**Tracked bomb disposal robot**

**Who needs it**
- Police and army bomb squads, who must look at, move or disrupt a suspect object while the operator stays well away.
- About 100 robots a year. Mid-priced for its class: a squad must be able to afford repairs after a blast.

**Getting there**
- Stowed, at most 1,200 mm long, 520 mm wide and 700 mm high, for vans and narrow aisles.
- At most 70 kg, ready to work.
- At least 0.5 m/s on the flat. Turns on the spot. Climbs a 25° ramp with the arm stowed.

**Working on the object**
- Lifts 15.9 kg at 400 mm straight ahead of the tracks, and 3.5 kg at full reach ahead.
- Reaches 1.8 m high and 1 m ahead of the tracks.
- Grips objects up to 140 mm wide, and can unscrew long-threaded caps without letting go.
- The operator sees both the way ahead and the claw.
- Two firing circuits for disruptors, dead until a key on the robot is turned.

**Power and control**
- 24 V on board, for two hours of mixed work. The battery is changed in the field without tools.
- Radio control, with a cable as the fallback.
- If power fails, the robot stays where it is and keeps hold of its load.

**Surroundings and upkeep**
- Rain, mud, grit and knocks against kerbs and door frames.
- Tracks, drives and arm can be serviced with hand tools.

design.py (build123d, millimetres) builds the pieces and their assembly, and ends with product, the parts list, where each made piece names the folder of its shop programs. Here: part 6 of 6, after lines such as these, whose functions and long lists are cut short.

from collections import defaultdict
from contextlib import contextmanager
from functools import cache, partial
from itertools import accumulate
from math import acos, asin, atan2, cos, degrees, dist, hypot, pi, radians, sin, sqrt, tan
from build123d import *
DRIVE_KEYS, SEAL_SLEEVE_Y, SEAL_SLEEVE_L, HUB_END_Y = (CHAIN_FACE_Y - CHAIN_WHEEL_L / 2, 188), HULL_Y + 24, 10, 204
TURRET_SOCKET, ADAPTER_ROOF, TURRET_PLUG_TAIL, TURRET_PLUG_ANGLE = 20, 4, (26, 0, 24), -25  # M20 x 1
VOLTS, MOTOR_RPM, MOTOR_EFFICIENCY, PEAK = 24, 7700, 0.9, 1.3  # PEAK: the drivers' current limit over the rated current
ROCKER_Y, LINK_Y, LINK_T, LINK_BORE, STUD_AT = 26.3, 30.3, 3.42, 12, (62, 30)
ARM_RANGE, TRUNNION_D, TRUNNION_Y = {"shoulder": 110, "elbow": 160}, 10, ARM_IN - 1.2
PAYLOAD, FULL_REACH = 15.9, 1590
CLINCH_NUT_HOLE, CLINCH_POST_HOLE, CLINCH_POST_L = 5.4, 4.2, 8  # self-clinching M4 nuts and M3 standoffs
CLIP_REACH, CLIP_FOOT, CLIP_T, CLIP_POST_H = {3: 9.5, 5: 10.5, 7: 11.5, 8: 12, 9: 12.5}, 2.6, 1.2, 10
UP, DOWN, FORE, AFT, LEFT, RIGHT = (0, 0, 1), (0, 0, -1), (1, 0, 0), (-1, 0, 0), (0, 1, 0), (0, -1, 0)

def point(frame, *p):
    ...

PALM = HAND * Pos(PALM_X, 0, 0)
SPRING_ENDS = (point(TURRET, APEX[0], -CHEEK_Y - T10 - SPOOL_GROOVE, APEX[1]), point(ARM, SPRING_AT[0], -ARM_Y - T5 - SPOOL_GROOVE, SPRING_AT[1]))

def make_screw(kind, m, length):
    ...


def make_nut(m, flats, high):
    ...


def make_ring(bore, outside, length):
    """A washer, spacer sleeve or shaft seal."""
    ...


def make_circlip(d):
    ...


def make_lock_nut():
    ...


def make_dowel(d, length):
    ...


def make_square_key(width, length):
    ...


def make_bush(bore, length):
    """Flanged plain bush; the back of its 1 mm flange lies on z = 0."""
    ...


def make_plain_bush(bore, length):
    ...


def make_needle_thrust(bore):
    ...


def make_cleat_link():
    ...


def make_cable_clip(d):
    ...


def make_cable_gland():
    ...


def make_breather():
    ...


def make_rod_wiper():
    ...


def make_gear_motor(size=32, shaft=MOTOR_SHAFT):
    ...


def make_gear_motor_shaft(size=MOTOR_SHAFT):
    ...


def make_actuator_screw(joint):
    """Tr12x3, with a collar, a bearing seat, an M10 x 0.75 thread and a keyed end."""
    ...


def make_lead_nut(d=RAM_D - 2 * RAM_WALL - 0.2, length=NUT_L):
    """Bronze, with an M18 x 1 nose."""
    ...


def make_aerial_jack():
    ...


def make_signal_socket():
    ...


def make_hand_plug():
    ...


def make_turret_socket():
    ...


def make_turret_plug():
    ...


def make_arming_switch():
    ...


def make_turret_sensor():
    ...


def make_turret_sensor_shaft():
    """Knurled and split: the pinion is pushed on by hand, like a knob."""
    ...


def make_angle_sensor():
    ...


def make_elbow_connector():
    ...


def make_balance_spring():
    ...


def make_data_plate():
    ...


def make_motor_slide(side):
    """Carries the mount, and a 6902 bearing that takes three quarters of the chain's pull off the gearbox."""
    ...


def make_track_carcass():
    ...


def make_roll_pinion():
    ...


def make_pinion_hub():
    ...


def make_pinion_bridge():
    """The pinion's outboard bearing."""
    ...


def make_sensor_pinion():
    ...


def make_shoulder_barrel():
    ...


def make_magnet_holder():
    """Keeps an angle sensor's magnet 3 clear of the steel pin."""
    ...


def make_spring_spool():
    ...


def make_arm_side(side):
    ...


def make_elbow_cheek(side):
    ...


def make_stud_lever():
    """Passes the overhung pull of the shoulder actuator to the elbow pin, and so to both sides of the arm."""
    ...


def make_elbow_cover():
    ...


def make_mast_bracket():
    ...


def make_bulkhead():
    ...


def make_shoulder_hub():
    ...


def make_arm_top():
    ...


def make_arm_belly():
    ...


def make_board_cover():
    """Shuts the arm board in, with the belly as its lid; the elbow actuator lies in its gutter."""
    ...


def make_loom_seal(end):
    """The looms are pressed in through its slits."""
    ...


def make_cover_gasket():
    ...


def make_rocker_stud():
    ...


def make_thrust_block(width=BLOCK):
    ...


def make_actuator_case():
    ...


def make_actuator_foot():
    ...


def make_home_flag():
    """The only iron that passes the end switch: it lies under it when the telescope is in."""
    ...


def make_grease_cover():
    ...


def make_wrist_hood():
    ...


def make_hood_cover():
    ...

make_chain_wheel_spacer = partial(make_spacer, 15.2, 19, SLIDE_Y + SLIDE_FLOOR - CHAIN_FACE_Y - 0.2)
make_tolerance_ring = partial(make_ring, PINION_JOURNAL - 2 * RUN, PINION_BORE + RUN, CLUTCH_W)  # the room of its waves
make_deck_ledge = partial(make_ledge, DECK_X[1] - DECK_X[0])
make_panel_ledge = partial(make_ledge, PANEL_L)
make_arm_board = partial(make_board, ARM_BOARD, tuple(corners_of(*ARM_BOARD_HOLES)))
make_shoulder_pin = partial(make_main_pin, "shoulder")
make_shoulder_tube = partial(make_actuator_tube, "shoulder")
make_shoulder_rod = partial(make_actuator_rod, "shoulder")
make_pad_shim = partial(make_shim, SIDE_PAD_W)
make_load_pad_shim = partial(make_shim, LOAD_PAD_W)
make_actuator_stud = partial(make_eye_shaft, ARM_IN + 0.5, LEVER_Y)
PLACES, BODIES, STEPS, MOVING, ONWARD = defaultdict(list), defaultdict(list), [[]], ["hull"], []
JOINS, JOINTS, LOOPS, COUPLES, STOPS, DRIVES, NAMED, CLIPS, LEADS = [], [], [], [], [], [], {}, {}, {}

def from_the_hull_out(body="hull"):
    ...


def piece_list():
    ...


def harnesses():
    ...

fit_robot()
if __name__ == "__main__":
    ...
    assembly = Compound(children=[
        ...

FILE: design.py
        *[place * make_screw("Button", 5, 12) for place in PLACES["Button screw M5x12"]],  # Button screw M5x12
        *[place * make_rocker_stud() for place in PLACES["Rocker stud"]],  # Rocker stud
        *[place * make_screw("Sunk", 6, 16) for place in PLACES["Sunk screw M6x16"]],  # Sunk screw M6x16
        *[place * make_circlip(16) for place in PLACES["Circlip 16"]],  # Circlip 16
        *[place * make_arm_side(1) for place in PLACES["Arm side left"]],  # Arm side left
        *[place * make_elbow_cheek(1) for place in PLACES["Elbow cheek left"]],  # Elbow cheek left
        *[place * make_stud_lever() for place in PLACES["Stud lever"]],  # Stud lever
        *[place * make_actuator_stud() for place in PLACES["Actuator stud"]],  # Actuator stud
        *[place * make_bulkhead() for place in PLACES["Bulkhead"]],  # Bulkhead
        *[place * make_shoulder_hub() for place in PLACES["Shoulder hub"]],  # Shoulder hub
        *[place * make_screw("Button", 4, 14) for place in PLACES["Button screw M4x14"]],  # Button screw M4x14
        *[place * make_arm_belly() for place in PLACES["Arm belly"]],  # Arm belly
        *[place * make_ring(3, CLINCH_POST_HOLE, CLINCH_POST_L) for place in PLACES["Clinch standoff"]],  # Clinch standoff
        *[place * make_arm_board() for place in PLACES["Arm board"]],  # Arm board
        *[place * make_ring(4.3, 8, CLIP_POST_H) for place in PLACES["Clip post"]],  # Clip post
        *[place * make_screw("Button", 4, 20) for place in PLACES["Button screw M4x20"]],  # Button screw M4x20
        *[place * make_lock_nut() for place in PLACES["Lock nut"]],  # Lock nut
        *[place * make_shoulder_pin() for place in PLACES["Shoulder pin"]],  # Shoulder pin
        *[place * make_thrust_block() for place in PLACES["Thrust block"]],  # Thrust block
        *[place * make_actuator_screw("shoulder") for place in PLACES["Shoulder lead screw"]],  # Shoulder lead screw
        *[place * make_lead_nut() for place in PLACES["Shoulder lead nut"]],  # Shoulder lead nut
        *[place * make_shoulder_rod() for place in PLACES["Shoulder rod"]],  # Shoulder rod
        *[place * make_shoulder_tube() for place in PLACES["Shoulder tube"]],  # Shoulder tube
        *[place * make_actuator_case() for place in PLACES["Actuator case"]],  # Actuator case
        *[place * make_screw("Cap", 4, 45) for place in PLACES["Cap screw M4x45"]],  # Cap screw M4x45
        *[place * make_gear_motor() for place in PLACES["Shoulder motor"]],  # Shoulder motor
        *[place * make_gear_motor_shaft() for place in PLACES["Shoulder motor shaft"]],  # Shoulder motor shaft
        *[place * make_actuator_foot() for place in PLACES["Actuator foot"]],  # Actuator foot
        *[place * make_angle_sensor() for place in PLACES["Angle sensor"]],  # Angle sensor
        *[place * make_screw("Button", 3, 12) for place in PLACES["Button screw M3x12"]],  # Button screw M3x12
        *[place * make_elbow_connector() for place in PLACES["Elbow connector"]],  # Elbow connector
        *[place * make_elbow_cover() for place in PLACES["Elbow cover"]],  # Elbow cover
        *[place * make_screw("Button", 4, 22) for place in PLACES["Button screw M4x22"]],  # Button screw M4x22
        *[place * make_mast_bracket() for place in PLACES["Mast bracket"]],  # Mast bracket
        *[place * make_screw("Button", 4, 16) for place in PLACES["Button screw M4x16"]],  # Button screw M4x16
        *[place * make_arm_top() for place in PLACES["Arm top"]],  # Arm top
        *[place * make_shoulder_barrel() for place in PLACES["Shoulder barrel"]],  # Shoulder barrel
        *[place * make_screw("Cap", 4, 50) for place in PLACES["Cap screw M4x50"]],  # Cap screw M4x50
        *[place * make_wrist_hood() for place in PLACES["Wrist hood"]],  # Wrist hood
        *[place * make_screw("Cap", 4, 55) for place in PLACES["Cap screw M4x55"]],  # Cap screw M4x55
        *[place * make_spring_spool() for place in PLACES["Spring spool"]],  # Spring spool
        *[place * make_screw("Button", 5, 25) for place in PLACES["Button screw M5x25"]],  # Button screw M5x25
        *[place * make_balance_spring() for place in PLACES["Balance spring"]],  # Balance spring
        *[place * make_screw("Cap", 6, 90) for place in PLACES["Cap screw M6x90"]],  # Cap screw M6x90
        *[place * make_screw("Cap", 4, 30) for place in PLACES["Cap screw M4x30"]],  # Cap screw M4x30
        *[place * make_screw("Cap", 4, 20) for place in PLACES["Cap screw M4x20"]],  # Cap screw M4x20
        *[place * make_screw("Sunk", 3, 4) for place in PLACES["Sunk screw M3x4"]],  # Sunk screw M3x4
        *[place * make_screw("Set", 4, 8) for place in PLACES["Set screw M4x8"]],  # Set screw M4x8
        *[place * make_dowel(5, 12) for place in PLACES["Dowel 5x12"]],  # Dowel 5x12
        *[place * make_dowel(6, 40) for place in PLACES["Dowel 6x40"]],  # Dowel 6x40
        *[place * make_cable_clip(8) for place in PLACES["Cable clip 8"]],  # Cable clip 8
        *[place * make_cable_clip(9) for place in PLACES["Cable clip 9"]],  # Cable clip 9
        *[place * make_ring(20, 25, SEAL_SLEEVE_L) for place in PLACES["Seal sleeve"]],  # Seal sleeve
        *[place * make_track_carcass() for place in PLACES["Track carcass"]],  # Track carcass
        *[place * make_cleat_link() for place in PLACES["Cleat link"]],  # Cleat link
        *[place * make_aerial_jack() for place in PLACES["Aerial jack"]],  # Aerial jack
        *[place * make_signal_socket() for place in PLACES["Firing socket"]],  # Firing socket
        *[place * make_signal_socket() for place in PLACES["Accessory socket"]],  # Accessory socket
        *[place * make_signal_socket() for place in PLACES["Hand socket"]],  # Hand socket
        *[place * make_hand_plug() for place in PLACES["Hand plug"]],  # Hand plug

        *[place * make_pinion_bridge() for place in PLACES["Pinion bridge"]],  # Pinion bridge
        *[place * make_turret_sensor() for place in PLACES["Turret sensor"]],  # Turret sensor
        *[place * make_turret_sensor_shaft() for place in PLACES["Turret sensor shaft"]],  # Turret sensor shaft
        *[place * make_nut(10, 14, 2) for place in PLACES["Sensor nut"]],  # Sensor nut
        *[place * make_sensor_pinion() for place in PLACES["Sensor pinion"]],  # Sensor pinion
        *[place * make_magnet_holder() for place in PLACES["Magnet holder"]],  # Magnet holder
        *[place * make_bush(TRUNNION_D, 7) for place in PLACES["Bush 10x7"]],  # Bush 10x7
        *[place * make_plain_bush(LINK_BORE, LINK_T) for place in PLACES["Eye bush"]],  # Eye bush
        *[place * make_board_cover() for place in PLACES["Board cover"]],  # Board cover
        *[place * make_loom_seal("front") for place in PLACES["Loom seal front"]],  # Loom seal front
        *[place * make_loom_seal("rear") for place in PLACES["Loom seal rear"]],  # Loom seal rear
        *[place * make_cover_gasket() for place in PLACES["Cover gasket"]],  # Cover gasket
        *[place * make_pad_shim() for place in PLACES["Pad shim"]],  # Pad shim
        *[place * make_plain_bush(8, 6) for place in PLACES["Plain bush 8x6"]],  # Plain bush 8x6
        *[place * make_plain_bush(8, 8) for place in PLACES["Plain bush 8x8"]],  # Plain bush 8x8
        *[place * make_plain_bush(15, 12) for place in PLACES["Plain bush 15x12"]],  # Plain bush 15x12
        *[place * make_needle_thrust(8) for place in PLACES["Needle thrust bearing 8"]],  # Needle thrust bearing 8
        *[place * make_needle_thrust(15) for place in PLACES["Needle thrust bearing 15"]],  # Needle thrust bearing 15
        *[place * make_ring(35, 60, 3.8) for place in PLACES["Pitch encoder"]],  # Pitch encoder
        *[place * make_ring(32.1, 56, 1.6) for place in PLACES["Pitch encoder rotor"]],  # Pitch encoder rotor
        *[place * make_hood_cover() for place in PLACES["Hood cover"]],  # Hood cover
        *[place * make_screw("Button", 3, 8) for place in PLACES["Hood screw"]],  # Hood screw
        *[place * make_motor_slide(-1) for place in PLACES["Motor slide right"]],  # Motor slide right
        *[place * make_motor_slide(1) for place in PLACES["Motor slide left"]],  # Motor slide left
        *[place * make_chain_wheel_spacer() for place in PLACES["Chain wheel spacer"]],  # Chain wheel spacer
        *[place * make_screw("Sunk", 4, 20) for place in PLACES["Sunk screw M4x20"]],  # Sunk screw M4x20
        *[place * make_screw("Button", 8, 20) for place in PLACES["Button screw M8x20"]],  # Button screw M8x20
        *[place * make_square_key(3, 8) for place in PLACES["Key 3x8"]],  # Key 3x8
        *[place * make_square_key(3, 10) for place in PLACES["Key 3x10"]],  # Key 3x10
        *[place * make_roll_pinion() for place in PLACES["Roll pinion"]],  # Roll pinion
        *[place * make_pinion_hub() for place in PLACES["Pinion hub"]],  # Pinion hub
        *[place * make_tolerance_ring() for place in PLACES["Tolerance ring"]],  # Tolerance ring
        *[place * make_cable_gland() for place in PLACES["Cable gland"]],  # Cable gland
        *[place * make_breather() for place in PLACES["Breather"]],  # Breather
        *[place * make_rod_wiper() for place in PLACES["Rod wiper"]],  # Rod wiper
        *[place * make_load_pad_shim() for place in PLACES["Load pad shim"]],  # Load pad shim
        *[place * make_home_flag() for place in PLACES["Home flag"]],  # Home flag
        *[place * make_deck_ledge() for place in PLACES["Deck ledge"]],  # Deck ledge
        *[place * make_panel_ledge() for place in PLACES["Panel ledge"]],  # Panel ledge
        *[place * make_turret_socket() for place in PLACES["Turret socket"]],  # Turret socket
        *[place * make_turret_plug() for place in PLACES["Turret plug"]],  # Turret plug
        *[place * make_nut(TURRET_SOCKET, 24, 4) for place in PLACES["Socket nut"]],  # Socket nut
        *[place * make_arming_switch() for place in PLACES["Arming switch"]],  # Arming switch
        *[place * make_signal_socket() for place in PLACES["Tether socket"]],  # Tether socket
        *[place * make_data_plate() for place in PLACES["Data plate"]],  # Data plate
        *[place * make_grease_cover() for place in PLACES["Grease cover"]],  # Grease cover
        *[place * make_screw("Cap", 3, 6) for place in PLACES["Cap screw M3x6"]],  # Cap screw M3x6
        *[place * make_cable_clip(5) for place in PLACES["Cable clip 5"]],  # Cable clip 5
    ])
    product = {
        "name": "Tracked bomb disposal robot",
        "yearly": 100,
        "pieces": piece_list(),
        "bodies": BODIES,
        "joins": JOINS,
        "joints": from_the_hull_out(),
        "stops": STOPS,
        "loops": LOOPS,
        "couples": COUPLES,
        "drives": DRIVES,
        "rolls": {"along": FORE, "wheels": [[name, NAMED[name][0]] for name in ("right wheel 1", "left wheel 1")], "driven_by": "right wheel 1"},
        "springs": [{"copy": "Balance spring-1", "from": ["turret", SPRING_ENDS[0]], "to": ["lower arm", SPRING_ENDS[1]]}],
        # The controller stops slew and reach at the limits of LOAD_CHART, from the joints' sensors and the shoulder's current. Inside them the
        # robot must lean over 5 degrees before it falls; on a slope the tilt sensor draws them in further.
        "tools": [{"on": "Palm-1", "at": point(PALM, 150, 0, 0), "payload_kg": PAYLOAD}],
        "harnesses": harnesses(),
        "order": STEPS[0],
        "spec": {"grams": 56000, "volts": VOLTS, "run_hours": 2},
        "show": [
            {"move": {"right track": 180, "left track": 180, "shoulder": 15, "elbow": 30}, "seconds": 1.2},
            {"move": {"shoulder": 105, "elbow": 55, "turret": -25, "pitch": -25, "grip": 6}, "seconds": 1.8},
            {"move": {"telescope": 290, "claw roll": 90}, "seconds": 1},
            {"move": {"grip": -2}, "seconds": 0.5},
            {"move": {"shoulder": 80, "elbow": 85, "turret": 50, "telescope": 120, "pitch": 0, "claw roll": 0}, "seconds": 1.5},
        ],
    }
